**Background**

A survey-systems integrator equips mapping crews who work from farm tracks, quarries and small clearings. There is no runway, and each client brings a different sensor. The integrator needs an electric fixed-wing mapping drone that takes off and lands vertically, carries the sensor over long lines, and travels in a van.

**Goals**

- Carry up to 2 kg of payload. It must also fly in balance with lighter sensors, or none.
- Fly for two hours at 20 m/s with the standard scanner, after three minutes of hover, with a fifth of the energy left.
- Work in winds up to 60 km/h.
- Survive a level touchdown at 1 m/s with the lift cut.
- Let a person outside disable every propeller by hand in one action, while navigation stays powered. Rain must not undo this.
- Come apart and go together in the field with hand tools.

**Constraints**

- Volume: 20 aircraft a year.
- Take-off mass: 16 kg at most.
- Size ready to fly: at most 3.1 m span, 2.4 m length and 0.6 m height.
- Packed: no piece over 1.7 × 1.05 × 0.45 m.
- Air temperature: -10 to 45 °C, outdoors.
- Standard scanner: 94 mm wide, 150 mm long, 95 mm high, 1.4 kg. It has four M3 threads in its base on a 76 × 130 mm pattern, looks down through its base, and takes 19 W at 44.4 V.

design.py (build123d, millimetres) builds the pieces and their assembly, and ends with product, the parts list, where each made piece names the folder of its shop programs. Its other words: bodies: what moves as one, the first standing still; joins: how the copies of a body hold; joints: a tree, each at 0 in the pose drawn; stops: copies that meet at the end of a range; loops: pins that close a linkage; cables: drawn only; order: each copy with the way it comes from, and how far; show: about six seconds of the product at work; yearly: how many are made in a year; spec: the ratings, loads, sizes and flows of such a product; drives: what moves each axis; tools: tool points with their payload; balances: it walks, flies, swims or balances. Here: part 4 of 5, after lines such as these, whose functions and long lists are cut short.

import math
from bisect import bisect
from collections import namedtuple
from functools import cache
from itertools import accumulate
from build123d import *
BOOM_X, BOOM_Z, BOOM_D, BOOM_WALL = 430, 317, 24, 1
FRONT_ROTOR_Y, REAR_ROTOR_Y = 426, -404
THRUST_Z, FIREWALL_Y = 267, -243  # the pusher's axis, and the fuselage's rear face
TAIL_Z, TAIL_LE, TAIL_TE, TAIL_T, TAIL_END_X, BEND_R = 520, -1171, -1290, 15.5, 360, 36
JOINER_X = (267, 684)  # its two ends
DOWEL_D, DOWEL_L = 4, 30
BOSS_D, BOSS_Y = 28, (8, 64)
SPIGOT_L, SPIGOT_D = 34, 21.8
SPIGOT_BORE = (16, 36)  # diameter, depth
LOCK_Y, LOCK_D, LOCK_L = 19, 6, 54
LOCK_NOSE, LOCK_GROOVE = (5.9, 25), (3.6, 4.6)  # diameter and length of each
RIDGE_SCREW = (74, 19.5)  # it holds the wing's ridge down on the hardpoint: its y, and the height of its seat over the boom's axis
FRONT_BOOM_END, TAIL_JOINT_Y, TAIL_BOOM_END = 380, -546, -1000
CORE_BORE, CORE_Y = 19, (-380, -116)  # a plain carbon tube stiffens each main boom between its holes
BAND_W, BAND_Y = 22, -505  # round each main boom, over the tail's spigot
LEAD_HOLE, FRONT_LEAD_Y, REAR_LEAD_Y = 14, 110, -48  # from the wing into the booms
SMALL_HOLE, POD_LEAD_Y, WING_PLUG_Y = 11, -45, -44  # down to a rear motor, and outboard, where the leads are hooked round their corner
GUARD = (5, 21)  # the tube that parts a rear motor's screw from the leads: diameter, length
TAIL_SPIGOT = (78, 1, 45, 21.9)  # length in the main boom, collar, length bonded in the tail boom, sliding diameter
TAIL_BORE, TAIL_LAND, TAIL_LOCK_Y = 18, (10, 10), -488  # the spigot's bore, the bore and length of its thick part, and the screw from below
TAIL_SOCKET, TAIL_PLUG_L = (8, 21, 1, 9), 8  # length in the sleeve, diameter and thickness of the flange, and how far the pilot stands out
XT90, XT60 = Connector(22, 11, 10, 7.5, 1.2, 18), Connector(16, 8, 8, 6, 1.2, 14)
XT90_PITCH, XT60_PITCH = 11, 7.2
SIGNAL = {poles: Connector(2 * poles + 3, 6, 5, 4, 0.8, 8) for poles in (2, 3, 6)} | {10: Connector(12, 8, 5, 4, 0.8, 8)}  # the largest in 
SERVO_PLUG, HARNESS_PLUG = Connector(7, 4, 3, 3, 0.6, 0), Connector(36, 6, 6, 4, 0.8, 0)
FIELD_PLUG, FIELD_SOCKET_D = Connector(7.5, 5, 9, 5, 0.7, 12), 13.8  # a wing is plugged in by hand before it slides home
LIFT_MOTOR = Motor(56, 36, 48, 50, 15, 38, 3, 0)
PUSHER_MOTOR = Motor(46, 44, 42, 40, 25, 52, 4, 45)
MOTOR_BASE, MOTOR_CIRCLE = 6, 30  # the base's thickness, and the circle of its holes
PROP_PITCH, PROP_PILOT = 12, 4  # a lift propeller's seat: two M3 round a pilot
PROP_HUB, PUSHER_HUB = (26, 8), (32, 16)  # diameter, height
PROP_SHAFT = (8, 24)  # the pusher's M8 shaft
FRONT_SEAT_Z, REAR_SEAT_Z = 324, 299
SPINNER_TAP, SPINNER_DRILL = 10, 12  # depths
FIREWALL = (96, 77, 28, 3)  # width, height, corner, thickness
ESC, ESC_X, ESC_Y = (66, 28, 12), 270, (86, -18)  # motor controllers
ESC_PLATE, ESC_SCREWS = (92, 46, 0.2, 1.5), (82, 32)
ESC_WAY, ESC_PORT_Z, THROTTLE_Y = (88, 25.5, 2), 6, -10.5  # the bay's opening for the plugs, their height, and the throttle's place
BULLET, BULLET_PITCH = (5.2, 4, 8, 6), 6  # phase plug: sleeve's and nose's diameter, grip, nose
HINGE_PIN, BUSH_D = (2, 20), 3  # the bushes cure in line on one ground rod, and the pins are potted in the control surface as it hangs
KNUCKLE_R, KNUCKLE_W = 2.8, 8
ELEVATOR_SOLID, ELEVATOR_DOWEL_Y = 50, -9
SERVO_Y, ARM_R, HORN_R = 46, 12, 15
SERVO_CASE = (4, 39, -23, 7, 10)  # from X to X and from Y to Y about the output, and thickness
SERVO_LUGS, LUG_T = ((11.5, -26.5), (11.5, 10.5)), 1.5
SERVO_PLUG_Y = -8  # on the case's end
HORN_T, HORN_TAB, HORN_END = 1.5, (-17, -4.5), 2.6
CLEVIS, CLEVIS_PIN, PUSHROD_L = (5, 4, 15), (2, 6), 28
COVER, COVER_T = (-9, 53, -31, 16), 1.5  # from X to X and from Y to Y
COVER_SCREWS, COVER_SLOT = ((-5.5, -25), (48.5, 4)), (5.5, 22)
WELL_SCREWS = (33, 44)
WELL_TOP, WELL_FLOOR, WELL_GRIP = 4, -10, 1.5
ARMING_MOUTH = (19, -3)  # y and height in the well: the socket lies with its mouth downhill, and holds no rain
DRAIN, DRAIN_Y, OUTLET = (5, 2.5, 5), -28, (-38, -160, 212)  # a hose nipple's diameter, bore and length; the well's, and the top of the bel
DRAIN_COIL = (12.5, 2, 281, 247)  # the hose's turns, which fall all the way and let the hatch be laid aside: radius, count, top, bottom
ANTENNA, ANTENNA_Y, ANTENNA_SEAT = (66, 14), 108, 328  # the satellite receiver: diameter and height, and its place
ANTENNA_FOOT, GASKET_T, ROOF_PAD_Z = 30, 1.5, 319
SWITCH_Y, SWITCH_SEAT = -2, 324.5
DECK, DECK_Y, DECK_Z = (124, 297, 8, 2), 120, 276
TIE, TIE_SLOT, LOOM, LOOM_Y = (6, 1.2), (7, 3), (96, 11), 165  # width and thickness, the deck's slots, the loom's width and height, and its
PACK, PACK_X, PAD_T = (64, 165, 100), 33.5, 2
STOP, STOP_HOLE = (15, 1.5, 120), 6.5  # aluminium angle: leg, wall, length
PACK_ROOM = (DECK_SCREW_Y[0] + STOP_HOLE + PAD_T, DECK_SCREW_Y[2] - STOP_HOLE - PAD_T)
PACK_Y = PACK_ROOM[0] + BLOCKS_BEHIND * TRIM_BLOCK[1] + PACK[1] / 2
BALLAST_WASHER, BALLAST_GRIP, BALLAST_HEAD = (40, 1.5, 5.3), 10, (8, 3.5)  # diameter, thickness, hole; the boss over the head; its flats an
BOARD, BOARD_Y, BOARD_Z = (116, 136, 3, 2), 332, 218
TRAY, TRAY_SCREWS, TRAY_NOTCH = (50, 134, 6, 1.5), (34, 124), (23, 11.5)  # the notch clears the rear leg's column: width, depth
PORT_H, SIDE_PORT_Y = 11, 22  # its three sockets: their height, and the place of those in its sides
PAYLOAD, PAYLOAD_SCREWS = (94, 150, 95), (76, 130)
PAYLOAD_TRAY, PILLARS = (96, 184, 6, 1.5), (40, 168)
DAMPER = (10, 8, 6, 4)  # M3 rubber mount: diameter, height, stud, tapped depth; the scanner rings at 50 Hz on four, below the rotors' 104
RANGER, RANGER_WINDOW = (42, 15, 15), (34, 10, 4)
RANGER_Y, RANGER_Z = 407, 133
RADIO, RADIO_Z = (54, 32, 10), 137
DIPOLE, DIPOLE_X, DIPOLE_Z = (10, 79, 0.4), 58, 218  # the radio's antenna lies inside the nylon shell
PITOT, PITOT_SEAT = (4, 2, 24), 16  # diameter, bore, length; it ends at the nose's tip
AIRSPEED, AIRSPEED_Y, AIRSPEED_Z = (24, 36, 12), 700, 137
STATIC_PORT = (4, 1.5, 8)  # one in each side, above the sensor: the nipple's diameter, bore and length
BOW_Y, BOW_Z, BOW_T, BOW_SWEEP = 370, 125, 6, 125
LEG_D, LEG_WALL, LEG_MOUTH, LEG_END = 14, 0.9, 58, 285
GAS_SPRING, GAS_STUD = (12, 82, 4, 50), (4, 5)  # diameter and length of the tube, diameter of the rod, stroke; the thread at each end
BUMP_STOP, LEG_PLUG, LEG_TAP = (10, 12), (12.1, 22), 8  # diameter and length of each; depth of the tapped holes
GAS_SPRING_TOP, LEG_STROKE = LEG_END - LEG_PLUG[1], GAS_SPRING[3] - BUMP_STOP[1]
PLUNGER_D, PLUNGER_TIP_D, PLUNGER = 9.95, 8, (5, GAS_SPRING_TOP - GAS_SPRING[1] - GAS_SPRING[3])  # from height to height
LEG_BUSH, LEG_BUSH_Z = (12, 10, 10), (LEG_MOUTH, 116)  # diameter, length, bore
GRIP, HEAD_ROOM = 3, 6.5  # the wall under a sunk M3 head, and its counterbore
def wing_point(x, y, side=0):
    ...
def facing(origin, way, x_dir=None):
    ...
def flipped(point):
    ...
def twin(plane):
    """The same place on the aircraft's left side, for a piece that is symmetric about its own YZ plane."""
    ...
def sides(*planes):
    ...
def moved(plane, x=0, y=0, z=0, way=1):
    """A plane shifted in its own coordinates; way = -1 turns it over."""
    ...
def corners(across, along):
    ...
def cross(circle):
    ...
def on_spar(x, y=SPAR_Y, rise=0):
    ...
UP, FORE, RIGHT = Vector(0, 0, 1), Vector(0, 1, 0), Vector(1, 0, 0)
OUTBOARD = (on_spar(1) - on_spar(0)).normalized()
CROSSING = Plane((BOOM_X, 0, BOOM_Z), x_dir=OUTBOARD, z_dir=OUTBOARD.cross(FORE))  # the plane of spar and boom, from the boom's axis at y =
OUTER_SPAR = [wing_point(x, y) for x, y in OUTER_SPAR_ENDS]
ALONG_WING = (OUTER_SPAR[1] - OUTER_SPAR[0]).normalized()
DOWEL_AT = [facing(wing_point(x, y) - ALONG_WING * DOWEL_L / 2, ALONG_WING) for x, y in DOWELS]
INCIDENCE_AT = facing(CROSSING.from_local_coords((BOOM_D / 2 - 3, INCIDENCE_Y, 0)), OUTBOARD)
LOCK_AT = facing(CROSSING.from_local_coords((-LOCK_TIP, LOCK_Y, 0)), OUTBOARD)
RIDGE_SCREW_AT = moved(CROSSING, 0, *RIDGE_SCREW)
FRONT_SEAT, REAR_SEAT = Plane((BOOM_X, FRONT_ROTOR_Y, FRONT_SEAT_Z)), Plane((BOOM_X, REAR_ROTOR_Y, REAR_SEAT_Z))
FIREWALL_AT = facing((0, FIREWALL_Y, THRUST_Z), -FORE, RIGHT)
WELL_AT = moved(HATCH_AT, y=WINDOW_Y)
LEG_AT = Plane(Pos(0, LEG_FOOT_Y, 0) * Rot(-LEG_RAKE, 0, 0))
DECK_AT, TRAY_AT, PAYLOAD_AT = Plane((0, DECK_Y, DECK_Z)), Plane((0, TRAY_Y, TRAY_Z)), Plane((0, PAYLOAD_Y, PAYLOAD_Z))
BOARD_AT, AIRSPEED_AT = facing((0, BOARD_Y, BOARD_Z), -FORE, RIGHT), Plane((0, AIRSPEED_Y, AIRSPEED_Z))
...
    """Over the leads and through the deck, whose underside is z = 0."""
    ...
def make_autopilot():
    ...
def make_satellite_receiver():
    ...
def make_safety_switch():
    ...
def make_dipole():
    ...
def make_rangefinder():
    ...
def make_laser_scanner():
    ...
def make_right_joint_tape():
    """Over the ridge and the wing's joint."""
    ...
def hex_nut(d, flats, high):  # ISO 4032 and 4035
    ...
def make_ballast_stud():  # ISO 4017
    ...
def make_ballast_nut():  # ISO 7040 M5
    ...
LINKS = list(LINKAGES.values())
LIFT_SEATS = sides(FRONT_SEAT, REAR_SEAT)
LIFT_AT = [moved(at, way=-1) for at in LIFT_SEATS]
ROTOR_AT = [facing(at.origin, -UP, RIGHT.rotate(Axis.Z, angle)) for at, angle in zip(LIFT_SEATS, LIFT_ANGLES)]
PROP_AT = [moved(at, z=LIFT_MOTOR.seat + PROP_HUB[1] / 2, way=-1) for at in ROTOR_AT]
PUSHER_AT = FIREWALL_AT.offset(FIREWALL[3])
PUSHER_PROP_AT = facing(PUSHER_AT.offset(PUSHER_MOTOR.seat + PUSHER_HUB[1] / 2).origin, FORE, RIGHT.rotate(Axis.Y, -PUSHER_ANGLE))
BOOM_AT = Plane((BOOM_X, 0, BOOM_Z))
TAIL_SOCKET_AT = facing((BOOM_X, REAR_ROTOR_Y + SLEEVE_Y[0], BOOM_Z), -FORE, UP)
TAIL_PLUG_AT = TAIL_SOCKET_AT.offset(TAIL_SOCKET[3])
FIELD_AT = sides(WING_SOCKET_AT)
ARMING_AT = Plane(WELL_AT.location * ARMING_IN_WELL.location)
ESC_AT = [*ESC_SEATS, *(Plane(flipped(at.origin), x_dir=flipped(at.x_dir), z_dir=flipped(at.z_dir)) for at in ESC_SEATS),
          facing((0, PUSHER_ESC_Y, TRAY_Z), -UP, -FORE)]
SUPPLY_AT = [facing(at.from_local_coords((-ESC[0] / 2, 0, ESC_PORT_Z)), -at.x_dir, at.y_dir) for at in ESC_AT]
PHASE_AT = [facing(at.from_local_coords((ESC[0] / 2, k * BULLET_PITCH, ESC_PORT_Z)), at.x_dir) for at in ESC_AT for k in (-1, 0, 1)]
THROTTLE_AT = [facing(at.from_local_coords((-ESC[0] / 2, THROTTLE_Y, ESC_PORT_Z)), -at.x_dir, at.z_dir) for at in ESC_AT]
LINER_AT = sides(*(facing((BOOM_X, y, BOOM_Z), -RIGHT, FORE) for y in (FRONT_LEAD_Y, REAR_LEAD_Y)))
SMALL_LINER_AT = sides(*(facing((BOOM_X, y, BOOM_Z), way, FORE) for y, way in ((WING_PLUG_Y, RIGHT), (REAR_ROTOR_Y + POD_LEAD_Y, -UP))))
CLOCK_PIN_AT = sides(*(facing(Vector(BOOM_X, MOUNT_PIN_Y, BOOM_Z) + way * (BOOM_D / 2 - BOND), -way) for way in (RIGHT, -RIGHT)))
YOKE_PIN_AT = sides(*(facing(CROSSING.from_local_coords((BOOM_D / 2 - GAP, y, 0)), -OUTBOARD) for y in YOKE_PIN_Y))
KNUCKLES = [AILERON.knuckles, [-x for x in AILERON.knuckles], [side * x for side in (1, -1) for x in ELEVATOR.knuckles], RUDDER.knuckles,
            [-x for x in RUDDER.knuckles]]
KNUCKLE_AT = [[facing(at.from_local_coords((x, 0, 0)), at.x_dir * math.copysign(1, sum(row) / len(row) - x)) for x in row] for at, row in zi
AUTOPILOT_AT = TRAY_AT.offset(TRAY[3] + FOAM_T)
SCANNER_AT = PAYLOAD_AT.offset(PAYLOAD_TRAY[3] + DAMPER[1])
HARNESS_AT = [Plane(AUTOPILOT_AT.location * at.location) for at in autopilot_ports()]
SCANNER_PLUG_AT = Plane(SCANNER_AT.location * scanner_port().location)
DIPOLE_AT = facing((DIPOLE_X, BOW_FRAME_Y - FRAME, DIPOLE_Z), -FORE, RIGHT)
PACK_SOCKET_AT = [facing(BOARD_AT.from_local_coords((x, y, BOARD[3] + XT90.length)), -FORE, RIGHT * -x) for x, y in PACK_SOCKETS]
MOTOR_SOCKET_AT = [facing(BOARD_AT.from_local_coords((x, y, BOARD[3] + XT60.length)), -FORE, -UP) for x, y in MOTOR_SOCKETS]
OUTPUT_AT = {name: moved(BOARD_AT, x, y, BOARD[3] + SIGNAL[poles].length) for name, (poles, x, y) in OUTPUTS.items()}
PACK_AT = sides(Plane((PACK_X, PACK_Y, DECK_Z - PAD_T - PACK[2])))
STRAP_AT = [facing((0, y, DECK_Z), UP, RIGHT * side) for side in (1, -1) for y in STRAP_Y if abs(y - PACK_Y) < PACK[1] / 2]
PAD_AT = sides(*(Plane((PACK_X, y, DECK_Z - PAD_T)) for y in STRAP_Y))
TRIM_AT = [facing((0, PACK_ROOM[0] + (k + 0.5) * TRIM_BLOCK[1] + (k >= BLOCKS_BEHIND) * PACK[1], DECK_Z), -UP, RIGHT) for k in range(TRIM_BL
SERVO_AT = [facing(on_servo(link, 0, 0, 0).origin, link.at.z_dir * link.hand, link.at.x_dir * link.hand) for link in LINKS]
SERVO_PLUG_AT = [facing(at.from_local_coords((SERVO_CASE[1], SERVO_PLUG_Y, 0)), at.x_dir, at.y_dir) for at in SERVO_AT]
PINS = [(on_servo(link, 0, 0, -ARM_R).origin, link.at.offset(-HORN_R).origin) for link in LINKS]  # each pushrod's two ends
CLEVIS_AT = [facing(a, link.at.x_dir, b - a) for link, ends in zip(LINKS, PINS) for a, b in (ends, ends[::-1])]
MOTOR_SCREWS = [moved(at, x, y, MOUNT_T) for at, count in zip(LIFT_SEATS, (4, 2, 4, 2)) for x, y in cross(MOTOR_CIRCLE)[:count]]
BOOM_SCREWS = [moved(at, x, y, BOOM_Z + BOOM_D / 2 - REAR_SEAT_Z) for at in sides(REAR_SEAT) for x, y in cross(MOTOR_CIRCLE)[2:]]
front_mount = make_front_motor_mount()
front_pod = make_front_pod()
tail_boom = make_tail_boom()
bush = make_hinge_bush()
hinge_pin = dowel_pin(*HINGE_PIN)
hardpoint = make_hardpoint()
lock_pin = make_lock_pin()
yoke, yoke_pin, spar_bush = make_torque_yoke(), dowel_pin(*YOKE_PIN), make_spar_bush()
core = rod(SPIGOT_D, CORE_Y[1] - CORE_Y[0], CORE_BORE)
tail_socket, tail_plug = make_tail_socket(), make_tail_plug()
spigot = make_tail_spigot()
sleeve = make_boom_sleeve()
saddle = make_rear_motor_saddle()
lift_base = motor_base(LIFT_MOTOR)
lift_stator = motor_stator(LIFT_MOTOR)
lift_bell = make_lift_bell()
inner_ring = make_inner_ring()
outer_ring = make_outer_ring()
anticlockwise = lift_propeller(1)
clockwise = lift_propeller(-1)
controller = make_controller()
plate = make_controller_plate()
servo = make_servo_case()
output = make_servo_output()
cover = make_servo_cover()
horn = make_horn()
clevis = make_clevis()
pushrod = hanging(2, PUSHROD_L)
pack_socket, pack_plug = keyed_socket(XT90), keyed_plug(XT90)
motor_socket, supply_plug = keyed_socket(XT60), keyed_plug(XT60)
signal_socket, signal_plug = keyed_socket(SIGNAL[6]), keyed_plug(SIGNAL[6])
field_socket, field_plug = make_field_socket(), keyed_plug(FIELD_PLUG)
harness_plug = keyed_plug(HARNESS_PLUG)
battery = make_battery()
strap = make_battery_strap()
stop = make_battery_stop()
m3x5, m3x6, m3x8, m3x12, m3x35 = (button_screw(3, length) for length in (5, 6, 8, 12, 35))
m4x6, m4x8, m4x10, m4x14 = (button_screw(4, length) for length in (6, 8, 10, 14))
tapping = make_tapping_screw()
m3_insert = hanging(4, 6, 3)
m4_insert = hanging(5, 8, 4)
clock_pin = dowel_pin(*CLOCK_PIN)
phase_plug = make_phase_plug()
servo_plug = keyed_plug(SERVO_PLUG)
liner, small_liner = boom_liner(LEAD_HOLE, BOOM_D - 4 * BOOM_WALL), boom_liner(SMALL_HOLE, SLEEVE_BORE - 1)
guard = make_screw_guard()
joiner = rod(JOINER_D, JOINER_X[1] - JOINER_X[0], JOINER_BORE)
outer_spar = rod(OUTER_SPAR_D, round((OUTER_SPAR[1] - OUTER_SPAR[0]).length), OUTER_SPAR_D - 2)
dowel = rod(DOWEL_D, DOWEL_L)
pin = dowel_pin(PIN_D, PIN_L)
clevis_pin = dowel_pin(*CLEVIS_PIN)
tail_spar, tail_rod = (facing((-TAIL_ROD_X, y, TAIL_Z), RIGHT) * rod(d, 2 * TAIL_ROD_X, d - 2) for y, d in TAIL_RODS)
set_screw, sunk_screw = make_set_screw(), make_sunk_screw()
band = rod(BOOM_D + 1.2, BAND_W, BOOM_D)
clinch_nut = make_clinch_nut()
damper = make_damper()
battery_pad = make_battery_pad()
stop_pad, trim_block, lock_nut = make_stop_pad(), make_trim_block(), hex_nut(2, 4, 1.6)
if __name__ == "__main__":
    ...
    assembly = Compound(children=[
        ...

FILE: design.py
        *[at * yoke_pin for at in YOKE_PIN_AT],  # Yoke pin
        *[at * hardpoint for at in sides(CROSSING)],  # Hardpoint
        *[at * m3x12 for at in sides(RIDGE_SCREW_AT)],  # Ridge screw, thread lock
        *[at * set_screw for at in sides(moved(CROSSING, 0, LOCK_Y, LOCK_GROOVE[0] / 2 + 8))],  # Wing lock screw, nylon patch
        Location() * make_right_inner_wing(),  # Right inner wing-1
        Location() * make_left_inner_wing(),  # Left inner wing-1
        Location() * make_right_outer_wing(),  # Right outer wing-1
        Location() * make_left_outer_wing(),  # Left outer wing-1
        Location() * make_right_wing_tip(),  # Right wing tip-1
        Location() * make_left_wing_tip(),  # Left wing tip-1
        *[at * joiner for at in sides(facing(on_spar(JOINER_X[0]), OUTBOARD))],  # Wing joiner
        *[at * outer_spar for at in sides(facing(OUTER_SPAR[0], ALONG_WING))],  # Outer spar
        *[at * dowel for at in (*sides(*DOWEL_AT), facing(ELEVATOR.at.from_local_coords((-DOWEL_L / 2, ELEVATOR_DOWEL_Y, 0)), RIGHT))],  # Dowel
        *[at * lock_pin for at in sides(LOCK_AT)],  # Lock pin
        *[at * pin for at in sides(INCIDENCE_AT)],  # Incidence pin
        Location() * make_right_joint_tape(),  # Right joint tape-1
        Location() * left(make_right_joint_tape()),  # Left joint tape-1
        AILERON.at.location * AILERON_LIE.inverse() * make_right_aileron(),  # Right aileron-1
        twin(AILERON.at).location * AILERON_LIE * make_left_aileron(),  # Left aileron-1
        BOOM_AT * make_right_front_boom(),  # Right front boom-1
        twin(BOOM_AT) * make_left_front_boom(),  # Left front boom-1
        BOOM_AT * make_right_main_boom(),  # Right main boom-1
        twin(BOOM_AT) * make_left_main_boom(),  # Left main boom-1
        *[at * core for at in sides(facing((BOOM_X, CORE_Y[0], BOOM_Z), FORE))],  # Boom core
        *[at * sleeve for at in sides(moved(BOOM_AT, y=REAR_ROTOR_Y))],  # Boom sleeve
        *[moved(at, x, REAR_ROTOR_Y + y, -GUARD[1] / 2) * guard for at in sides(BOOM_AT) for x, y in cross(MOTOR_CIRCLE)[2:]],  # Screw guard
        *[at * liner for at in LINER_AT],  # Boom liner
        *[at * small_liner for at in SMALL_LINER_AT],  # Small liner
        *[at * front_mount for at in sides(FRONT_SEAT)],  # Front motor mount
        *[at * clock_pin for at in CLOCK_PIN_AT],  # Clocking pin
        *[at * saddle for at in sides(REAR_SEAT)],  # Rear motor saddle
        *[at * front_pod for at in sides(FRONT_SEAT)],  # Front pod
        REAR_SEAT * make_right_rear_pod(),  # Right rear pod-1
        twin(REAR_SEAT) * make_left_rear_pod(),  # Left rear pod-1
        *[at * spigot for at in sides(moved(BOOM_AT, y=TAIL_JOINT_Y))],  # Tail spigot
        *[at * m4x6 for at in sides(moved(BOOM_AT, 0, TAIL_LOCK_Y, -BOOM_D / 2, -1))],  # Tail lock screw, nylon patch
        *[at * band for at in sides(facing((BOOM_X, BAND_Y - BAND_W / 2, BOOM_Z), FORE))],  # Tail pin band
        *[at * tail_boom for at in sides(BOOM_AT)],  # Tail boom
        Location() * make_right_fin(),  # Right fin-1
        Location() * make_left_fin(),  # Left fin-1
        Location() * make_right_tailplane(),  # Right tailplane-1
        Location() * make_left_tailplane(),  # Left tailplane-1
        tail_spar,  # Tail spar-1
        tail_rod,  # Tail front spar-1
        ELEVATOR.at * make_right_elevator(),  # Right elevator-1
        ELEVATOR.at * make_left_elevator(),  # Left elevator-1
        RUDDER.at * make_right_rudder(),  # Right rudder-1
        twin(RUDDER.at) * make_left_rudder(),  # Left rudder-1
        *[at.offset(-KNUCKLE_W / 2) * bush for row in KNUCKLE_AT for at in row],  # Hinge bush
        *[at.offset(-HINGE_PIN[1] / 2) * hinge_pin for row in KNUCKLE_AT for at in row],  # Hinge pin
        *[at * lift_base for at in LIFT_AT],  # Lift motor base
        *[at * lift_stator for at in LIFT_AT],  # Lift motor stator
        *[at * lift_bell for at in ROTOR_AT],  # Lift motor bell
        *[at.offset(z) * outer_ring for at in LIFT_AT for z in bearing_heights(LIFT_MOTOR)],  # Lift bearing outer ring
        *[at.offset(z) * inner_ring for at in LIFT_AT for z in bearing_heights(LIFT_MOTOR)],  # Lift bearing inner ring
        *[at * anticlockwise for at in (PROP_AT[0], PROP_AT[3])],  # Anticlockwise propeller
        *[at * clockwise for at in (PROP_AT[1], PROP_AT[2])],  # Clockwise propeller
        *[moved(at, x, y, LIFT_MOTOR.seat + PROP_HUB[1]) * m3x12 for at in ROTOR_AT for x, y in cross(PROP_PITCH)[:2]],  # Propeller screw, thread lock
        *[at * m3x8 for at in MOTOR_SCREWS],  # Motor screw, thread lock
        *[at * m3x35 for at in BOOM_SCREWS],  # Boom screw, thread lock
        PUSHER_AT * motor_base(PUSHER_MOTOR),  # Pusher motor base-1
        PUSHER_AT * motor_stator(PUSHER_MOTOR),  # Pusher motor stator-1
        PUSHER_AT * make_pusher_bell(),  # Pusher motor bell-1
        *[PUSHER_AT.offset(z) * outer_ring for z in bearing_heights(PUSHER_MOTOR)],  # Pusher bearing outer ring
        *[PUSHER_AT.offset(z) * inner_ring for z in bearing_heights(PUSHER_MOTOR)],  # Pusher bearing inner ring
        PUSHER_PROP_AT * make_pusher_propeller(),  # Pusher propeller-1
        PUSHER_AT.offset(PUSHER_MOTOR.seat + PUSHER_HUB[1]) * make_spinner_nut(),  # Spinner nut-1
        *[moved(FIREWALL_AT, x, y, way=-1) * m4x8 for x, y in motor_holes(PUSHER_MOTOR)],  # Pusher screw, thread lock
        *[at * controller for at in ESC_AT],  # Motor controller
        *[at * supply_plug for at in SUPPLY_AT + MOTOR_SOCKET_AT],  # Supply plug
        *[at * phase_plug for at in PHASE_AT],  # Phase plug
        *[at.offset(-ESC_PLATE[3]) * plate for at in ESC_AT[:4]],  # Controller plate
        *[moved(at, x, y, -ESC_PLATE[3], -1) * tapping for at in ESC_AT[:4] for x, y in corners(*ESC_SCREWS)],  # Plate screw
        *[at * servo for at in SERVO_AT],  # Servo case
        *[at * servo_plug for at in SERVO_PLUG_AT + THROTTLE_AT],  # Servo plug
        *[facing(at.origin, at.x_dir, -link.at.z_dir) * output for at, link in zip(SERVO_AT, LINKS)],  # Servo output
        *[on_servo(link, x, y, -LUG_T / 2, -1) * tapping for link in LINKS for x, y in SERVO_LUGS],  # Servo screw
        *[at.offset(link.hand * (COVER_Z - COVER_T / 2) - COVER_T / 2) * cover for at, link in zip(SERVO_AT, LINKS)],  # Servo cover
        *[on_servo(link, x, y, COVER_Z - COVER_T, -1) * tapping for link in LINKS for x, y in COVER_SCREWS],  # Cover screw
        *[facing(link.at.origin, link.at.x_dir, link.at.y_dir).offset(-HORN_T / 2) * horn for link in LINKS],  # Horn
        *[at * clevis for at in CLEVIS_AT],  # Clevis
        *[at.offset(-CLEVIS_PIN[1] / 2) * clevis_pin for at in CLEVIS_AT],  # Clevis pin
        *[facing((a + b) / 2, b - a).offset(PUSHROD_L / 2) * pushrod for a, b in PINS],  # Pushrod
        *[facing(at.origin, at.x_dir).offset(CLEVIS[2]) * lock_nut for at in CLEVIS_AT],  # Lock nut
        *[at * field_socket for at in FIELD_AT],  # Field socket
        *[at * field_plug for at in FIELD_AT],  # Field plug
        *[at * tail_socket for at in sides(TAIL_SOCKET_AT)],  # Tail socket
        *[at * tail_plug for at in sides(TAIL_PLUG_AT)],  # Tail plug
        DECK_AT * make_deck(),  # Deck-1
        Pos(0, LOOM_Y, DECK_Z) * make_loom_tie(),  # Loom tie-1
        *[at * stop for at in STOP_AT],  # Battery stop
        *[facing(at.offset((STOP[0] + PAD_T) / 2).origin, -at.y_dir, RIGHT) * stop_pad for at in STOP_AT],  # Stop pad
        *[at * trim_block for at in TRIM_AT],  # Trim block
        *[at * battery_pad for at in PAD_AT],  # Battery pad
        *[at * battery for at in PACK_AT],  # Battery
        *[at * strap for at in STRAP_AT],  # Battery strap
        BOARD_AT * make_distribution_board(),  # Distribution board-1
        *[at.offset(BOARD[3]) * m3x8 for at in BOARD_SEATS],  # Board screw, thread lock
        *[at * pack_socket for at in PACK_SOCKET_AT],  # Battery socket
        *[at * pack_plug for at in PACK_SOCKET_AT],  # Battery plug
        *[at * motor_socket for at in MOTOR_SOCKET_AT],  # Motor socket
        OUTPUT_AT["servos"] * keyed_socket(SIGNAL[10]),  # Ten-pole socket-1
        OUTPUT_AT["servos"] * keyed_plug(SIGNAL[10]),  # Ten-pole plug-1
        *[OUTPUT_AT[name] * signal_socket for name in ("avionics A", "avionics B")],  # Six-pole socket
        *[at * signal_plug for at in (OUTPUT_AT["avionics A"], OUTPUT_AT["avionics B"], SCANNER_PLUG_AT)],  # Six-pole plug
        OUTPUT_AT["payload"] * keyed_socket(SIGNAL[2]),  # Two-pole socket-1
        OUTPUT_AT["payload"] * keyed_plug(SIGNAL[2]),  # Two-pole plug-1
        OUTPUT_AT["arming"] * keyed_socket(SIGNAL[3]),  # Three-pole socket-1
        OUTPUT_AT["arming"] * keyed_plug(SIGNAL[3]),  # Three-pole plug-1
        ARMING_AT * keyed_socket(XT60),  # Arming socket-1
        ARMING_AT * keyed_plug(XT60),  # Arming plug-1
        moved(WELL_AT, 0, ARMING_MOUTH[0] - XT60.grip, ARMING_MOUTH[1]) * make_arming_loop(),  # Arming loop-1
        TRAY_AT * make_avionics_tray(),  # Avionics tray-1
        TRAY_AT.offset(TRAY[3]) * make_autopilot_pad(),  # Autopilot pad-1
        AUTOPILOT_AT * make_autopilot(),  # Autopilot-1
        *[at * harness_plug for at in HARNESS_AT],  # Harness plug
        ANTENNA_AT * make_antenna_gasket(),  # Antenna gasket-1
        ANTENNA_AT.offset(0.85 * GASKET_T) * make_satellite_receiver(),  # Satellite receiver-1
        Pos(0, ANTENNA_Y, ROOF_PAD_Z - 5) * hex_nut(10, 16, 5),  # Receiver nut-1
        SWITCH_AT * make_safety_switch(),  # Safety switch-1
        Pos(0, SWITCH_Y, ROOF_PAD_Z - 4) * hex_nut(8, 13, 4),  # Switch nut-1
        DIPOLE_AT * make_dipole(),  # Dipole antenna-1
        RADIO_AT * case(RADIO, 2),  # Radio-1
        RANGER_AT * make_rangefinder(),  # Rangefinder-1
        facing(NOSE, -FORE) * make_pitot_tube(),  # Pitot tube-1
        AIRSPEED_AT * case(AIRSPEED, 2),  # Airspeed sensor-1
        moved(BALLAST_AT, z=-BALLAST_GRIP, way=-1) * make_ballast_stud(),  # Ballast stud-1
        BALLAST_AT * rod(*BALLAST_WASHER),  # Ballast washer-1
        BALLAST_AT.offset(BALLAST_WASHER[1]) * make_ballast_nut(),  # Ballast nut-1
        PAYLOAD_AT * make_payload_tray(),  # Payload tray-1
        *[moved(PAYLOAD_AT, x, y, PAYLOAD_TRAY[3]) * clinch_nut for x, y in corners(*PILLARS)],  # Clinch nut
        *[moved(PAYLOAD_AT, x, y, PAYLOAD_TRAY[3]) * damper for x, y in corners(*PAYLOAD_SCREWS)],  # Damper
        SCANNER_AT * make_laser_scanner(),  # Laser scanner-1
        *[moved(PAYLOAD_AT, x, y, way=-1) * m3x5 for x, y in corners(*PAYLOAD_SCREWS)],  # Scanner screw, thread lock
        *[at.offset(GRIP) * m3x6 for at in PILLAR_SEATS],  # Payload screw, nylon patch
        *[at * m3_insert for at in HATCH_SEATS + BAY_SEATS + TRAY_SEATS + DECK_SEATS + BOARD_SEATS + PAYLOAD_SEATS],  # M3 insert
        *[at * m4_insert for at in FIREWALL_SEATS + BOW_SEATS],  # M4 insert
        *[at.offset(GRIP) * m3x8 for at in HATCH_SEATS + BAY_SEATS + PAYLOAD_SEATS],  # Hatch screw, nylon patch
        *[at.offset(TRAY[3]) * m3x8 for at in TRAY_SEATS],  # Tray screw, thread lock
        *[at.offset(DECK[3] + STOP[1]) * m3x8 for at in DECK_SEATS[:2] + DECK_SEATS[4:]],  # Deck screw, thread lock
        *[at.offset(DECK[3]) * sunk_screw for at in DECK_SEATS[2:4]],  # Sunk deck screw, thread lock
        *[at.offset(FIREWALL[3]) * m4x10 for at in FIREWALL_SEATS],  # Firewall screw, thread lock
        *[at.offset(BOW_T) * m4x14 for at in BOW_SEATS],  # Bow screw, thread lock
        *[moved(WELL_AT, x, y, WELL_TOP + WELL_GRIP) * tapping for x, y in corners(*WELL_SCREWS)],  # Well screw
    ])


# ---------------------------------------------------------------- harness
def rounded(d, line):
    """Places and headings along a line of corners, each rounded to a little over three diameters."""
    line = [Vector(p) for p in line]
    ways = [(b - a).normalized() for a, b in zip(line, line[1:])]
    through = [(line[0], ways[0])]
    for corner, a, b in zip(line[1:], ways, ways[1:]):
        back = max(3.2 * d * math.tan(math.radians(a.get_angle(b)) / 2), d)
        through += [(corner - a * back, a), (corner + b * back, b)]
    return [*through, (line[-1], ways[-1])]


def cable(d, colour, through):
    return {"d": d, "finish": f"{colour} rubber", "through": [["airframe", xyz(p), xyz(way, 3)] for p, way in through]}


def lead(d, colour, *line):
    return cable(d, colour, rounded(d, line))


def servo_lead(through):
    """Ground, supply and signal: three 26 AWG cores laid together."""
    core = 1.1
    aside, frames = Plane((0, 0, 0), z_dir=through[0][1]).x_dir, []
    for (p, way), (_, before) in zip(through, through[:1] + through):
        turn = before.cross(way)
        aside = aside.rotate(Axis((0, 0, 0), turn), before.get_angle(way)) if turn.length > 1e-6 else aside
        frames.append((p, way, aside * (BUNDLE - core) / 2))
    return [cable(core, colour, [(p + off.rotate(Axis((0, 0, 0), way), 120 * k), way) for p, way, off in frames])
            for k, colour in enumerate(("black", "red", "orange"))]


def servo_leads(through):
    return [*servo_lead(through), *servo_lead([(flipped(p), flipped(way)) for p, way in through])]


def xyz(vector, digits=2):
    return [round(v, digits) + 0.0 for v in vector]


def leads(d, colour, *line):
    """The same cable on the right and on the left."""
    return [lead(d, colour, *line), lead(d, colour, *(flipped(Vector(p)) for p in line))]


def esc_end(k, end, y, past=0):
    """A place at a controller's supply end (-1) or its motor end (1), and so far past it."""
    return ESC_AT[k].from_local_coords((end * (ESC[0] / 2 + past), y, ESC_PORT_Z))


def behind(at, kind, x=0):
    """Where a lead leaves a plug."""
    return at.from_local_coords((x, 0, kind.grip))


def port(k, x):
    """A lead's end on the autopilot's front plug (0), or on the one in its right side (1)."""
    return behind(HARNESS_AT[k], HARNESS_PLUG, x)


def up_to_deck(start, lane):
    """From a plug on the board aft, and up to the deck."""
    return start, (start.X, RISER_Y, start.Z), (lane, RISER_Y, 258), (lane, RISER_Y, LANE_Z)


def to_autopilot(lane, x):
    return (lane, -35, LANE_Z), (x, -72, PORT_Z), port(0, x)


def from_side(x, reach):
    """Out of the plug in the autopilot's right side."""
    end = port(1, x)
    return end, Vector(reach, end.Y, end.Z)


def servo_supply(side):
    """The fused pairs of one side's servos, from the board to the plug in that side of the autopilot."""
    start, lane = behind(OUTPUT_AT["servos"], SIGNAL[10], 2.5 * side), 17.8
    end, turn = from_side(0, 42)
    line = [(lane, -40, LANE_Z), (30, -80, 284), (turn.X, turn.Y, 284), turn, end]
    return lead(3.8, "grey", start, (start.X, RISER_Y - 7, start.Z), (side * lane, RISER_Y - 7, 250), (side * lane, RISER_Y - 7, LANE_Z),
                *(p if side > 0 else flipped(Vector(p)) for p in line))


def into_servo(link):
    return [on_servo(link, SERVO_CASE[1] + past, SERVO_PLUG_Y, 0).origin for past in (45, SERVO_PLUG.grip)]


def power_leads(k, colour):
    """One pole of the packs' and the controllers' supply: 0 is minus, 1 is plus. Those in the wing have the slack to let a controller down."""
    side, low, high = k - 0.5, LANE_Z + 1.9 - 3.7 * k, 302 - 4 * k
    pin = behind(PACK_SOCKET_AT[0], XT90, side * XT90_PITCH)
    starts = [behind(at, XT60, side * XT60_PITCH) for at in MOTOR_SOCKET_AT]
    *wings, pusher = (esc_end(n, -1, side * XT60_PITCH, XT60.grip) for n in range(len(ESC_AT)))
    front = [(44, 298, starts[0].Z), (44, 278, low), (44, 105, low), (44, 69, low), (64, 69, high - 1), (92, 69, high - 1), (135, 92, high), (190, ESC_Y[0], high)]
    rear = [(22, 298, starts[1].Z), (22, 278, low), (22, 12, low), (40, -7, low), (62, -7, high - 2), (95, -7, high - 1), (125, -7, high - 1),
            (190, ESC_Y[1], high - 1)]
    pack = Vector(PACK_X - 14 * side, PACK_Y + PACK[1] / 2, 232)
    return [*leads(5, colour, pack, (pack.X, PACK_ROOM[1] + 15, pack.Z), (pin.X, PACK_ROOM[1] - 20, pin.Z), pin),
            *(lead(3.5, colour, start, *(p if end.X > 0 else flipped(Vector(p)) for p in line), end)
              for start, line, end in zip(starts, (front, rear) * 2, wings)),
            lead(3.5, colour, starts[4], (0, 298, starts[4].Z), (0, 278, low), (0, -38 + 2 * k, low), (pusher.X, -62 + 2 * k, pusher.Z), pusher)]

def phase_leads(k, colour):
    """One phase of every motor: -1, 0 or 1. The rear ones pass beside the screws' guards."""
    z, fan = BOOM_Z + 3.2 * k, BOOM_X + 3.2 * k
    beside, high, drop_x, drop_y = [(4.3, 1.7, 0, -2.4), (4.3, -1.5, 2.6, 0.8), (-4.3, -1.5, -2.6, 0.8)][-k]
    turn_y, base_z, out_z = REAR_ROTOR_Y + POD_LEAD_Y + drop_y, REAR_SEAT_Z - 3.3, THRUST_Z + 3.3 * k
    front, rear, pusher = (esc_end(n, 1, k * BULLET_PITCH * hand, BULLET[2]) for n, hand in ((0, 1), (1, 1), (4, -1)))
    return [*leads(3, colour, front, (340, ESC_Y[0] + 6 * k, 308), (362, ESC_Y[0] - 16 + 3 * k, z - 4), (392, FRONT_LEAD_Y, z), (BOOM_X, FRONT_LEAD_Y, z),
                   (BOOM_X, 200, z), (fan, 270, z), (fan, 335, BOOM_Z + 2.2), (fan, FRONT_ROTOR_Y - LIFT_MOTOR.base / 2, FRONT_SEAT_Z - 3.5)),
            *leads(3, colour, rear, (340, ESC_Y[1] + 6 * k, 308), (362, ESC_Y[1] + 16 + 3 * k, z - 4), (392, REAR_LEAD_Y, z), (BOOM_X + 4.5, REAR_LEAD_Y, z),
                   (BOOM_X + 4.5, -200, z), (BOOM_X + beside, REAR_ROTOR_Y + 40, BOOM_Z + high), (BOOM_X + beside, REAR_ROTOR_Y - 21, BOOM_Z + high),
                   (BOOM_X + drop_x, turn_y, BOOM_Z + high), (BOOM_X + drop_x, turn_y, base_z),
                   (BOOM_X - 3.3 * k, REAR_ROTOR_Y - LIFT_MOTOR.base / 2, base_z)),
            lead(3, colour, pusher, (pusher.X, -193 + 3.3 * k, pusher.Z), (40 + 2 * k, -193 + 3.3 * k, pusher.Z), (34, -222 + 1.5 * k, out_z),
                 (34, FIREWALL_Y - 7, out_z), (PUSHER_MOTOR.base / 2, FIREWALL_Y - 7, out_z))]


def to_tail_socket(k):
    """A tail servo's lead from the autopilot through wing and boom: 0 is a rudder's, 1 the elevator's."""
    x, y, z = BOOM_X - 4, REAR_LEAD_Y - 3.4, BOOM_Z + 2 + 3 * k
    return rounded(BUNDLE, [*from_side(-4 - 5 * k, 46 + 4 * k), (54, y, 298 + 3 * k), (395, y, z - 3.5), (x, y, z - 3.5), (x, -150, z),
                            (x, TAIL_SOCKET_AT.offset(-TAIL_SOCKET[0]).origin.Y, z)])


def from_tail_plug(k, *line):
    """The same lead behind the joint, from the potted plug through the spigot and the tail boom."""
    start = TAIL_PLUG_AT.from_local_coords((3 * k - 1.5, 0, TAIL_PLUG_L))
    return rounded(BUNDLE, [start, (BOOM_X, TAIL_JOINT_Y, start.Z), (BOOM_X, TAIL_BOOM_END + 40, BOOM_Z + 8 * k - 4), *line])


def drain_hose():
    """From the well's nipple through its turns beside the autopilot, and out through the belly."""
    (r, turns, top, bottom), nipple = DRAIN_COIL, WELL_AT.from_local_coords((0, DRAIN_Y, WELL_FLOOR - 3 - DRAIN[2]))
    fall, middle = (top - bottom) / turns, Vector(OUTLET[0], nipple.Y - r, top)
    spokes = [FORE.rotate(Axis.Z, 90 * n) for n in range(4 * turns + 1)]
    coil = [(middle + spoke * r - UP * fall * n / 4, (UP.cross(spoke) * 2 * math.pi * r - UP * fall).normalized()) for n, spoke in enumerate(spokes)]
    return cable(4, "white", [(nipple, -WELL_AT.z_dir), *coil, (Vector(OUTLET), -UP)])


def up_the_wall(side, y):
    """From the belly up the fuselage's side."""
    return [(side * x, y, z) for x, z in ((44, FLOOR_Z), (DIPOLE_X, FLOOR_Z + 14), (DIPOLE_X, 250))]


def over_the_board(lane):
    return (lane, BOARD_Y + 14, 290.5), (lane, 312, 290.5), (lane, 272, LANE_Z)


def into_scanner(x):
    """A hanging loop lets the payload down to the ground before its plug is pulled."""
    end = behind(SCANNER_PLUG_AT, SIGNAL[6], x / 4)
    return (x, 404, 279), (x, 404, 166), (x, 428, 166), (end.X, 428, end.Z), end


BUNDLE, RISER_Y = 2.5, 294
FLOOR_Z = RADIO_Z + 6
LANE_Z = DECK_Z + 7.5
PORT_Z = AUTOPILOT_AT.origin.Z + PORT_H
RANGER_TOP, AIRSPEED_MID = RANGER_Z + RANGER[2], AIRSPEED_Z + AIRSPEED[2] / 2
# Rails: two 12-cell packs in parallel give 44.4 V, each by a pair of 10 AWG leads; hover draws 60 A and cruise 10 A. Every branch has its own fuse.
#   Motor rail, 44.4 V and 203 A for seconds: five 60 A controllers, each behind a 50 A fuse and plugged to a pair of 14 AWG leads, to its motor's three
#     16 AWG phase leads and to an isolated throttle lead from the autopilot. The motors have no brake or encoder; the controllers stop them,
#     and limit a lift motor to 42 A from the rail and 53 A in its phases, and the pusher to 35 A.
#   Arming, 8 mA: a comparator takes a loop of under 600 ohms for the plug, and works the board's transistor switch in the motors' return, which
#     first charges the controllers through 17 ohms. Pulling the plug cuts all five drives at a stroke, and leaves avionics and servos on.
#   Avionics A and B, 5.3 V and 3 A each, from two regulators: autopilot, satellite receiver, radio, rangefinder, airspeed sensor and safety switch.
#     The cable of A also brings the current and voltage signals; the three sensors and the scanner's trigger share a CAN bus.
#   Servo rail, 7.4 V and 10 A from two regulators joined by diodes, 9 A if all stall: each servo has a 2.5 A fuse and a pair of cores of its own, which
#     are spliced to its three-core lead behind the autopilot's side plug. The wings have a latching plug, and the tail a self-mating one in each boom.
#   Payload, 44.4 V through a 2 A fuse: the laser scanner.
# The leads of the small sensors are their own, and end in the harness
CABLES = [
    *power_leads(0, "black"), *power_leads(1, "red"), *phase_leads(-1, "black"), *phase_leads(0, "red"), *phase_leads(1, "yellow"),
    # the board's outputs; the arming lead's loop lets the top hatch be laid aside
    *[lead(d, "grey", *up_to_deck(behind(at, kind), lane), *to_autopilot(lane, x))
      for d, at, kind, lane, x in ((3, OUTPUT_AT["avionics A"], SIGNAL[6], 14, 15), (3, OUTPUT_AT["avionics B"], SIGNAL[6], 10.5, 11))],
    servo_supply(1), servo_supply(-1),
    lead(3, "red", *up_to_deck(behind(OUTPUT_AT["arming"], SIGNAL[3]), -10), (-10, -20, LANE_Z), (-10, -60, 294), (-18, -186, 286), (12, -186, 286),
         (20, -84, 290), *(ARMING_AT.offset(-XT60.length - past).origin for past in (24, 0))),
    lead(2.5, "grey", *up_to_deck(behind(OUTPUT_AT["payload"], SIGNAL[2]), -30)[:3], (-30, RISER_Y, 291), (-14, BOARD_Y + 14, 291), *into_scanner(-12)),
    # throttle leads
    *leads(2, "white", *from_side(15, 36), (36, -70, 274), (27, -35, LANE_Z + 6), (27, 8, LANE_Z + 6), (27, 26, LANE_Z), (27, 63, LANE_Z), (55, 63, 299), (150, 63, 299), (190, 76, 300),
           behind(THROTTLE_AT[0], SERVO_PLUG)),
    *leads(2, "white", *from_side(10, 40), (44, -40, 294), (180, -40, 302), (205, ESC_Y[1] + THROTTLE_Y, 301), behind(THROTTLE_AT[1], SERVO_PLUG)),
    lead(2, "white", *from_side(-15, 36), (36, -136, 236), (36, -91.4, 236), (-THROTTLE_Y, -91.4, 236), behind(THROTTLE_AT[4], SERVO_PLUG)),
    # servo leads, before and behind the field joints; the aileron's hangs slack in the fuselage, so that its plug draws out of the wing
    *servo_leads(rounded(BUNDLE, [*from_side(4, 56), (56, -105, 215), (56, -60, 215), (56, WING_PLUG_Y, 298), (395, WING_PLUG_Y, BOOM_Z),
                                  behind(WING_SOCKET_AT, FIELD_PLUG)])),
    *servo_leads(rounded(BUNDLE, [WING_SOCKET_AT.offset(-FIELD_PLUG.length).origin, wing_point(500, WING_PLUG_Y), wing_point(780, -38),
                                  *into_servo(AILERON_LINK)])),
    *servo_leads(to_tail_socket(0)), *servo_leads(from_tail_plug(0, (BOOM_X, TAIL_BOOM_END - 20, BOOM_Z + 1), *into_servo(RUDDER_LINK))),
    *servo_lead(to_tail_socket(1)),
    *servo_lead(from_tail_plug(1, (BOOM_X, TAIL_BOOM_END - 10, BOOM_Z + 5), (BOOM_X, -1030, 352), (BOOM_X, -1116, 446), (BOOM_X, -1172, 492),
                               (BOOM_X - 11, -1192, 511), (BOOM_X - 32, -1208, TAIL_Z), *into_servo(ELEVATOR_LINK))),
    # satellite receiver, safety switch, radio and its antenna, and the bus to the nose
    lead(2.5, "black", ANTENNA_AT.offset(0.85 * GASKET_T - 18).origin, (0, ANTENNA_Y, 299), (-13.5, 88, 296), (-13.5, 64, LANE_Z), *to_autopilot(-13.5, -10.5)),
    lead(2, "black", SWITCH_AT.offset(-15).origin, (0, SWITCH_Y, 300), (0, -42, 292), *to_autopilot(0, 0)[1:]),
    lead(2.5, "black", (-RADIO[0] / 2, BOW_Y, FLOOR_Z), *up_the_wall(-1, BOW_Y), (-6.5, BOW_Y, 289), *over_the_board(-6.5), *to_autopilot(-6.5, -6.5)),
    lead(2, "black", (RADIO[0] / 2, BOW_Y, FLOOR_Z), *up_the_wall(1, BOW_Y)[:2], (DIPOLE_X, BOW_Y, DIPOLE_Z), DIPOLE_AT.offset(2).origin),
    lead(2.5, "black", (RANGER[0] / 2, RANGER_Y, FLOOR_Z), *up_the_wall(1, RANGER_Y), (6.5, RANGER_Y + 3, 281), *over_the_board(6.5), *to_autopilot(6.5, 6.5)),
    lead(2.5, "black", (-RANGER[0] / 2, RANGER_Y, FLOOR_Z), *up_the_wall(-1, RANGER_Y), (-25, 430, 274), (0, 465, 272), (0, 510, 272), (0, 620, 260),
         (0, AIRSPEED_Y - 12, 245), (0, AIRSPEED_Y - 12, AIRSPEED_Z + AIRSPEED[2])),
    lead(2.5, "black", (12, RANGER_Y, RANGER_TOP), (12, RANGER_Y, 160), (30, RANGER_Y, 190), (30, RANGER_Y, 245), (12, RANGER_Y, 245), *into_scanner(12)[1:]),
    # hoses: from the pitot tube and the two static ports to the airspeed sensor, and from the arming well out through the belly
    lead(PITOT[0], "white", NOSE - FORE * PITOT[2], (0, 780, NOSE.Z), (0, 742, AIRSPEED_MID), (0, AIRSPEED_Y + AIRSPEED[1] / 2, AIRSPEED_MID)),
    *leads(STATIC_PORT[0], "white", STATIC_AT[0].offset(STATIC_PORT[2]).origin, (6, AIRSPEED_Y, STATIC_AT[0].origin.Z), (6, AIRSPEED_Y, AIRSPEED_Z + AIRSPEED[2])),
    drain_hose(),
]


# ---------------------------------------------------------------- pieces
def made(material, finish, *names):
    return {name: {"folder": name.lower().replace(" ", "_"), "material": material, "finish": finish} for name in names}


def handed(*names):
    return [f"{side} {name}" for name in names for side in ("Right", "Left")]


def unit(name, material, finish, grams, threads=()):
    return {"bought": name, "material": material, "finish": finish, "grams": grams, **({"threads": list(threads)} if threads else {})}


def standard(size, finish, *names):
    return {name: {"bought": size, "finish": finish} for name in names}


def thread(d, start, end, male=False, pitch=None):
    return {"male": male, "d": d, "pitch": pitch or {2: 0.4, 3: 0.5, 4: 0.7, 8: 1.25}[d], "from": list(start), "to": list(end)}


def carbon(size, grams):
    return unit(f"carbon fibre {size}", "carbon fibre", "black plastic", grams)


def motor_pieces(role, name, motor, finish, grams, seat_threads):
    return {f"{role} motor base": unit(name, "aluminium 7075", "black anodised", grams[0],
                                       [thread(motor.thread, (x, y, 0), (x, y, MOTOR_BASE)) for x, y in motor_holes(motor)]),
            f"{role} motor stator": unit(name, "copper on silicon steel", "copper", grams[1]),
            f"{role} motor bell": unit(name, "aluminium and steel", finish, grams[2], seat_threads),
            f"{role} bearing outer ring": unit(name, "bearing steel", "steel", 2.6),
            f"{role} bearing inner ring": unit(name, "bearing steel", "steel", 1.4)}


SERVO = "thin wing servo 10 mm, steel gears, magnetic encoder, 7.4 V, 0.59 N m"
GAS_STRUT = "gas spring 4/12, stroke 50, 180 N, oil damped, M4 ends"
ARMING_PLUG = "XT60 arming plug with pull loop"
PIECES = {
    **made("PA12", "white paint", "Rear fuselage", "Middle fuselage", "Nose", "Belly hatch", "Payload hatch", "Top hatch", "Rear leg", "Front pod",
           *handed("centre wing", "inner wing", "outer wing", "wing tip", "aileron", "tailplane", "elevator", "fin", "rear pod")),
    **made("PA12", "white plastic", "Spar bush"),
    **made("PA12", "black paint", "Arming well", *handed("rudder")),
    **made("aluminium 6061-T6", "white paint", *handed("front boom", "main boom")),
    **made("aluminium 7075-T6", "white paint", "Landing bow", "Leg tube"),
    **made("aluminium 6061-T6", "black anodised", "Firewall", "Front motor mount", "Rear motor saddle"),
    **made("aluminium 6061-T6", "anodised aluminium", "Dihedral brace", "Boom sleeve", "Deck", "Battery stop", "Avionics tray", "Payload tray",
           "Controller plate", "Screw guard"),
    **made("aluminium 7075-T6", "black anodised", "Hardpoint", "Tail spigot", "Torque yoke"),
    **made("aluminium 7075-T6", "anodised aluminium", "Leg plunger", "Leg plug"),
    **made("aluminium 7075-T6", "polished aluminium", "Spinner nut"),
    **made("stainless steel 303", "stainless steel", "Lock pin"),
    **made("stainless steel 304", "stainless steel", "Pitot tube"),
    **made("phosphor bronze", "bronze", "Hinge bush"),
    **made("phenolic laminate", "white paint", "Servo cover"), **made("phenolic laminate", "black plastic", "Horn"),
    **made("rubber EPDM", "black rubber", "Antenna gasket"),
    **made("foam", "dark grey rubber", "Autopilot pad", "Battery pad", "Stop pad", "Trim block", "Hatch seal"),
    **made("FR4", "green plastic", "Distribution board"),
    "Centre spar": carbon("tube 22 x 20.1", 40), "Wing joiner": carbon("tube 20 x 17", 56), "Rear spar": carbon("tube 8 x 6", 11),
    "Outer spar": carbon("tube 12 x 10", 34), "Torque tube": carbon("tube 28 x 26, high modulus, wound at 45 degrees", 45),
    "Boom core": carbon("tube 21.8 x 19, high modulus, ground", 38),
    "Tail boom": {**carbon("tube 24 x 22, high modulus", 52), "finish": "white paint"},
    "Longeron": carbon("tube 5 x 3", 11), "Tail spar": carbon("tube 6 x 4", 19),
    "Tail front spar": carbon("tube 4 x 2", 11), "Dowel": carbon("rod 4 x 30", 0.6),
    **motor_pieces("Lift", "brushless outrunner motor 5015, 250 KV, 44.4 V, 53 A", LIFT_MOTOR, "black anodised", (32, 130, 85),
                   [thread(3, (x, y, LIFT_MOTOR.seat), (x, y, LIFT_MOTOR.seat - 5)) for x, y in cross(PROP_PITCH)[:2]]),
    **motor_pieces("Pusher", "brushless outrunner motor 4025, 220 KV, 44.4 V, 35 A", PUSHER_MOTOR, "polished aluminium", (30, 150, 105),
                   [thread(PROP_SHAFT[0], (0, 0, PUSHER_MOTOR.seat + PROP_SHAFT[1]), (0, 0, PUSHER_MOTOR.seat + PUSHER_HUB[1] - 3), male=True)]),
    "Anticlockwise propeller": unit("carbon propeller 18 x 6.1, CCW", "carbon fibre", "#33343a plastic", 34),
    "Clockwise propeller": unit("carbon propeller 18 x 6.1, CW", "carbon fibre", "#33343a plastic", 34),
    "Pusher propeller": unit("three-blade pusher propeller 15.5 x 13", "carbon fibre", "black plastic", 75),
    "Motor controller": unit("brushless speed controller 44.4 V 60 A, with capacitors, heat spreader and isolated throttle input", "aluminium", "black anodised", 68),
    "Supply plug": unit("XT60 plug, 60 A", "PA6", "yellow plastic", 3.5),
    "Phase plug": unit("sleeved bullet plug 4 mm, 70 A", "brass", "black plastic", 1.2),
    "Servo plug": unit("latching plug, 3 poles, 3 A", "PA6", "white plastic", 0.2),
    "Servo case": unit(SERVO, "aluminium", "red anodised", 33), "Servo output": unit(SERVO, "steel", "steel", 2),
    "Clevis": unit("steel clevis M2", "steel", "zinc steel", 1.4, [thread(2, (CLEVIS[2], 0, 0), (CLEVIS[2] / 2, 0, 0))]),
    "Field plug": unit("latching plug, 6 poles, 3 A", "PA6", "green plastic", 1),
    "Field socket": unit("round potted socket 14 mm, 6 poles, 3 A", "PA6", "green plastic", 2.5),
    "Tail socket": unit("round blind-mating socket 18 mm, 6 poles, 3 A", "PA6", "green plastic", 4),
    "Tail plug": unit("round blind-mating plug 14 mm, 6 poles, 3 A", "PA6", "green plastic", 2),
    "Harness plug": unit("latching plug, 36 poles in two rows, 3 A", "PA6", "white plastic", 2),
    **{f"{word}-pole {half}": unit(f"latching {half}, {poles} poles at 2 mm, 3 A", "PA6", "white plastic", poles / 10)
       for word, poles in (("Two", 2), ("Three", 3), ("Six", 6), ("Ten", 10)) for half in ("socket", "plug")},
    "Motor socket": unit("XT60 board socket, 60 A", "PA6", "yellow plastic", 3.5),
    "Battery": unit("semi-solid lithium-ion battery 12S 44.4 V 14 Ah, 10 C, with protection board and thermistor", "lithium-ion", "#28456e plastic", 2100),
    "Battery strap": unit("webbing strap 20 wide with cam buckle", "fabric", "black fabric", 9),
    "Loom tie": unit("hook-and-loop tie 6 wide", "fabric", "black fabric", 1.5),
    "Battery socket": unit("XT90 board socket, 90 A", "PA6", "yellow plastic", 7),
    "Battery plug": unit("XT90 anti-spark plug, 90 A", "PA6", "yellow plastic", 8),
    "Arming socket": unit("XT60 socket with sealed back", "PA6", "yellow plastic", 3.5),
    "Arming plug": unit(ARMING_PLUG, "PA6", "yellow plastic", 3.5), "Arming loop": unit(ARMING_PLUG, "copper in silicone", "red rubber", 1),
    "Autopilot": unit("autopilot with three inertial sensors, barometer and carrier board, 5 V 3 W", "ABS", "#1e1e22 plastic", 75),
    "Satellite receiver": unit("RTK GNSS antenna and receiver, CAN, 5 V 1 W", "ASA", "#1b1e28 plastic", 55,
                               [thread(10, (0, 0, -3), (0, 0, -18), True, 0.75)]),
    "Safety switch": unit("safety push switch with lamp, M8, 3.3 V", "PA6", "black plastic", 4, [thread(8, (0, 0, -1), (0, 0, -15), True, 0.75)]),
    "Dipole antenna": unit("self-adhesive foil dipole antenna 900 MHz", "polyimide", "black plastic", 1),
    "Radio": unit("telemetry and control radio 900 MHz, 5 V 4 W", "ABS", "grey plastic", 22),
    "Rangefinder": unit("laser rangefinder, CAN, 5 V 0.7 W", "ABS", "black plastic", 11),
    "Airspeed sensor": unit("differential airspeed sensor with compass, CAN, 5 V 0.3 W", "ABS", "black plastic", 10),
    "Laser scanner": unit("survey laser scanner with camera, 44.4 V 19 W", "aluminium", "#d9b21c paint", 1400,
                          [thread(3, (x, y, 0), (x, y, 7)) for x, y in corners(*PAYLOAD_SCREWS)]),
    **{name: unit("cloth tape 30 wide", "fabric", "#b81c38 plastic", 0.6) for name in handed("joint tape")},
    "Tail pin band": unit("self-fusing silicone tape 22 wide", "silicone", "#f0503c rubber", 1.2),
    "Boom liner": unit("rubber edging strip, 44 long", "rubber EPDM", "black rubber", 0.1),
    "Small liner": unit("rubber edging strip, 35 long", "rubber EPDM", "black rubber", 0.1),
    "Firewall liner": unit("rubber edging strip, 64 long", "rubber EPDM", "black rubber", 0.2),
    "Damper": unit("rubber buffer mount 10 x 8 M3, stud and tapped hole", "rubber NR", "black rubber", 2,
                   [thread(3, (0, 0, 0), (0, 0, DAMPER[3])), thread(3, (0, 0, DAMPER[1]), (0, 0, DAMPER[1] + DAMPER[2]), male=True)]),
    "Gas spring tube": unit(GAS_STRUT, "steel", "black paint", 30,
                            [thread(GAS_STUD[0], (0, 0, GAS_SPRING_TOP), (0, 0, GAS_SPRING_TOP + GAS_STUD[1]), male=True)]),
    "Gas spring rod": unit(GAS_STRUT, "steel", "chrome", 9, [thread(GAS_STUD[0], (0, 0, PLUNGER[1]), (0, 0, PLUNGER[1] - GAS_STUD[1]), male=True)]),
    "Bump stop": unit("polyurethane bump stop 10 x 12 for a 4 mm rod", "polyurethane rubber", "yellow rubber", 0.5),
    "Leg bush": unit("wrapped composite bush 10 x 12 x 10", "steel with PTFE lining", "zinc steel", 2.6),
    "Ballast washer": unit("mudguard washer M5 x 40 x 1.5, A4", "stainless steel 316", "stainless steel", 14.7),
    "Rear foot": unit("rubber end cap for 8 mm rod", "rubber EPDM", "black rubber", 1.4),
    "Bow foot": unit("dipped rubber end cap", "rubber EPDM", "grey rubber", 3),
    **standard("ISO7380 M3x8", "blackened steel", "Motor screw, thread lock", "Board screw, thread lock", "Tray screw, thread lock",
               "Deck screw, thread lock"),
    **standard("ISO10642 M3x8", "blackened steel", "Sunk deck screw, thread lock"),
    **standard("ISO7380 M3x5", "blackened steel", "Scanner screw, thread lock"),
    **standard("ISO7380 M3x6", "stainless steel", "Payload screw, nylon patch"),
    **standard("ISO7380 M3x8", "stainless steel", "Hatch screw, nylon patch"),
    **standard("ISO7380 M3x12", "blackened steel", "Propeller screw, thread lock", "Ridge screw, thread lock"),
    **standard("ISO7380 M3x35", "blackened steel", "Boom screw, thread lock"),
    **standard("ISO7380 M4x6", "stainless steel", "Tail lock screw, nylon patch"),
    **standard("ISO7380 M4x8", "stainless steel", "Pusher screw, thread lock"),
    **standard("ISO7380 M4x10", "stainless steel", "Firewall screw, thread lock", "Leg screw, nylon patch"),
    **standard("ISO4017 M5x70", "stainless steel", "Ballast stud"), **standard("ISO7040 M5", "stainless steel", "Ballast nut"),
    **standard("ISO2338 5x35", "stainless steel", "Yoke pin"),
    **standard("ISO7380 M4x14", "stainless steel", "Bow screw, thread lock"),
    **standard("TAPPING 2.2x6.5", "stainless steel", "Plate screw", "Servo screw", "Cover screw", "Well screw"),
    **standard("ISO4026 M4x8", "blackened steel", "Wing lock screw, nylon patch"),
    **standard("ISO2338 4x24", "stainless steel", "Incidence pin"), **standard("ISO2338 3x6", "stainless steel", "Clocking pin"),
    **standard("ISO2338 3x14", "stainless steel", "Leg pin"), **standard("ISO2338 2x20", "stainless steel", "Hinge pin"),
    **standard("ISO2338 2x6", "stainless steel", "Clevis pin"), **standard("ROD M2x28", "stainless steel", "Pushrod"),
    **standard("INSERT M3x6", "brass", "M3 insert"), **standard("INSERT M4x8", "brass", "M4 insert"),
    **standard("CLINCH M3", "zinc steel", "Clinch nut"),
    **standard("ISO4032 M2", "stainless steel", "Lock nut"), **standard("ISO4035 M10x0.75", "stainless steel", "Receiver nut"),
    **standard("ISO4035 M8x0.75", "stainless steel", "Switch nut"),
}
PIECES["Hardpoint"]["threads"] = [thread(4, (0, LOCK_Y, BOSS_D / 2), (0, LOCK_Y, LOCK_D / 2)),
                                  thread(3, *((0, RIDGE_SCREW[0], d / 2) for d in (SPIGOT_D, SPIGOT_BORE[0])))]
PIECES["Leg plunger"]["threads"] = [thread(GAS_STUD[0], (0, 0, PLUNGER[1]), (0, 0, PLUNGER[1] - LEG_TAP))]
PIECES["Leg plug"]["threads"] = [thread(GAS_STUD[0], (0, 0, z), (0, 0, z + way * LEG_TAP)) for z, way in ((GAS_SPRING_TOP, 1), (LEG_END, -1))]
PIECES["Tail spigot"]["threads"] = [thread(4, *((0, TAIL_LOCK_Y - TAIL_JOINT_Y, -d / 2) for d in (TAIL_SPIGOT[3], TAIL_LAND[0])))]
PIECES["Spinner nut"]["threads"] = [thread(PROP_SHAFT[0], (0, 0, 0), (0, 0, SPINNER_TAP))]


# ---------------------------------------------------------------- bodies, joints and drives
def copies(name, first, last=None):
    return [f"{name}-{k}" for k in range(first, (last or first) + 1)]


def batch(name, k, count):
    """The k-th lot of so many copies."""
    return copies(name, (k - 1) * count + 1, k * count)


def at_knuckles(name, k):
    """The bushes or pins of the k-th control surface."""
    first = sum(map(len, KNUCKLES[:k - 1]))
    return copies(name, first + 1, first + len(KNUCKLES[k - 1]))


def hinge(name, on, at, axis, swing=None):
    return {"name": name, "type": "hinge", "on": on, "moves": name, "at": xyz(at), "axis": xyz(axis, 5),
            **({"range": [-swing, swing]} if swing else {})}


ROTORS = ["front right rotor", "rear right rotor", "front left rotor", "rear left rotor"]
PROPELLERS = ["Anticlockwise propeller-1", "Clockwise propeller-1", "Clockwise propeller-2", "Anticlockwise propeller-2"]
FLAPS = [["Right aileron-1"], ["Left aileron-1"], ["Right elevator-1", "Left elevator-1", "Dowel-5"], ["Right rudder-1"], ["Left rudder-1"]]
SWINGS = [20, 20, 25, 25, 25]
SERVO_TORQUE, SERVO_SPEED = (0.2, 0.59), 920  # N m, lasting and stalled; degrees a second
# Outer wings, tail, hatches, packs and payload come off in the field, and count here as part of the airframe
BODIES = {"airframe": [], "pusher": ["Pusher motor bell-1", *copies("Pusher bearing inner ring", 1, 2), "Pusher propeller-1", "Spinner nut-1"],
          "rear leg": ["Leg plunger-1", "Rear foot-1", "Gas spring rod-1", "Bump stop-1"]}
JOINTS = [hinge("pusher", "airframe", PUSHER_AT.origin, -FORE),
          {"name": "rear leg", "type": "slide", "on": "airframe", "moves": "rear leg", "at": xyz(LEG_AT.offset(LEG_BUSH_Z[1]).origin),
           "axis": xyz(LEG_AT.z_dir, 5), "range": [0, LEG_STROKE]}]
LOOPS = []
DRIVES = [{"joint": "pusher", "by": ["Pusher motor stator-1", "Pusher motor bell-1"], "rated": 0.9, "peak": 1.5, "speed": 42000}]
for k, (name, at) in enumerate(zip(ROTORS, LIFT_SEATS), 1):
    BODIES[name] = [f"Lift motor bell-{k}", *batch("Lift bearing inner ring", k, 2), PROPELLERS[k - 1], *batch("Propeller screw, thread lock", k, 2)]
    JOINTS.append(hinge(name, "airframe", at.origin, UP))
    DRIVES.append({"joint": name, "by": [f"Lift motor stator-{k}", f"Lift motor bell-{k}"], "rated": 1.0, "peak": 2.0, "speed": 54000})
# A servo turns its arm, which works the horn through the pushrod; its drive is listed at the control surface, with the levers' gain
for k, ((name, link), (arm_pin, horn_pin)) in enumerate(zip(LINKAGES.items(), PINS), 1):
    axis, gain = link.at.x_dir, HORN_R / ARM_R
    BODIES |= {name: [*FLAPS[k - 1], f"Horn-{k}", *at_knuckles("Hinge pin", k)], f"{name} servo": [f"Servo output-{k}"],
               f"{name} pushrod": [f"Pushrod-{k}", *batch("Lock nut", k, 2), *batch("Clevis", k, 2), *batch("Clevis pin", k, 2)]}
    JOINTS += [hinge(name, "airframe", link.at.origin, axis, SWINGS[k - 1]), hinge(f"{name} pushrod", name, horn_pin, axis),
               hinge(f"{name} servo", "airframe", SERVO_AT[k - 1].origin, axis)]
    LOOPS.append({"between": [f"{name} pushrod", f"{name} servo"], "at": xyz(arm_pin), "axis": xyz(axis, 5)})
    DRIVES.append({"joint": name, "by": [f"Servo case-{k}", f"Servo output-{k}"], "rated": SERVO_TORQUE[0] * gain,
                   "peak": round(SERVO_TORQUE[1] * gain, 2), "speed": SERVO_SPEED / gain})


# ---------------------------------------------------------------- joins
def joined(how, piece, *others):
    return [[piece, other, how] for other in others]


def controller_plugs(k):
    return [f"Supply plug-{k}", f"Servo plug-{k + 5}", *batch("Phase plug", k, 3)]
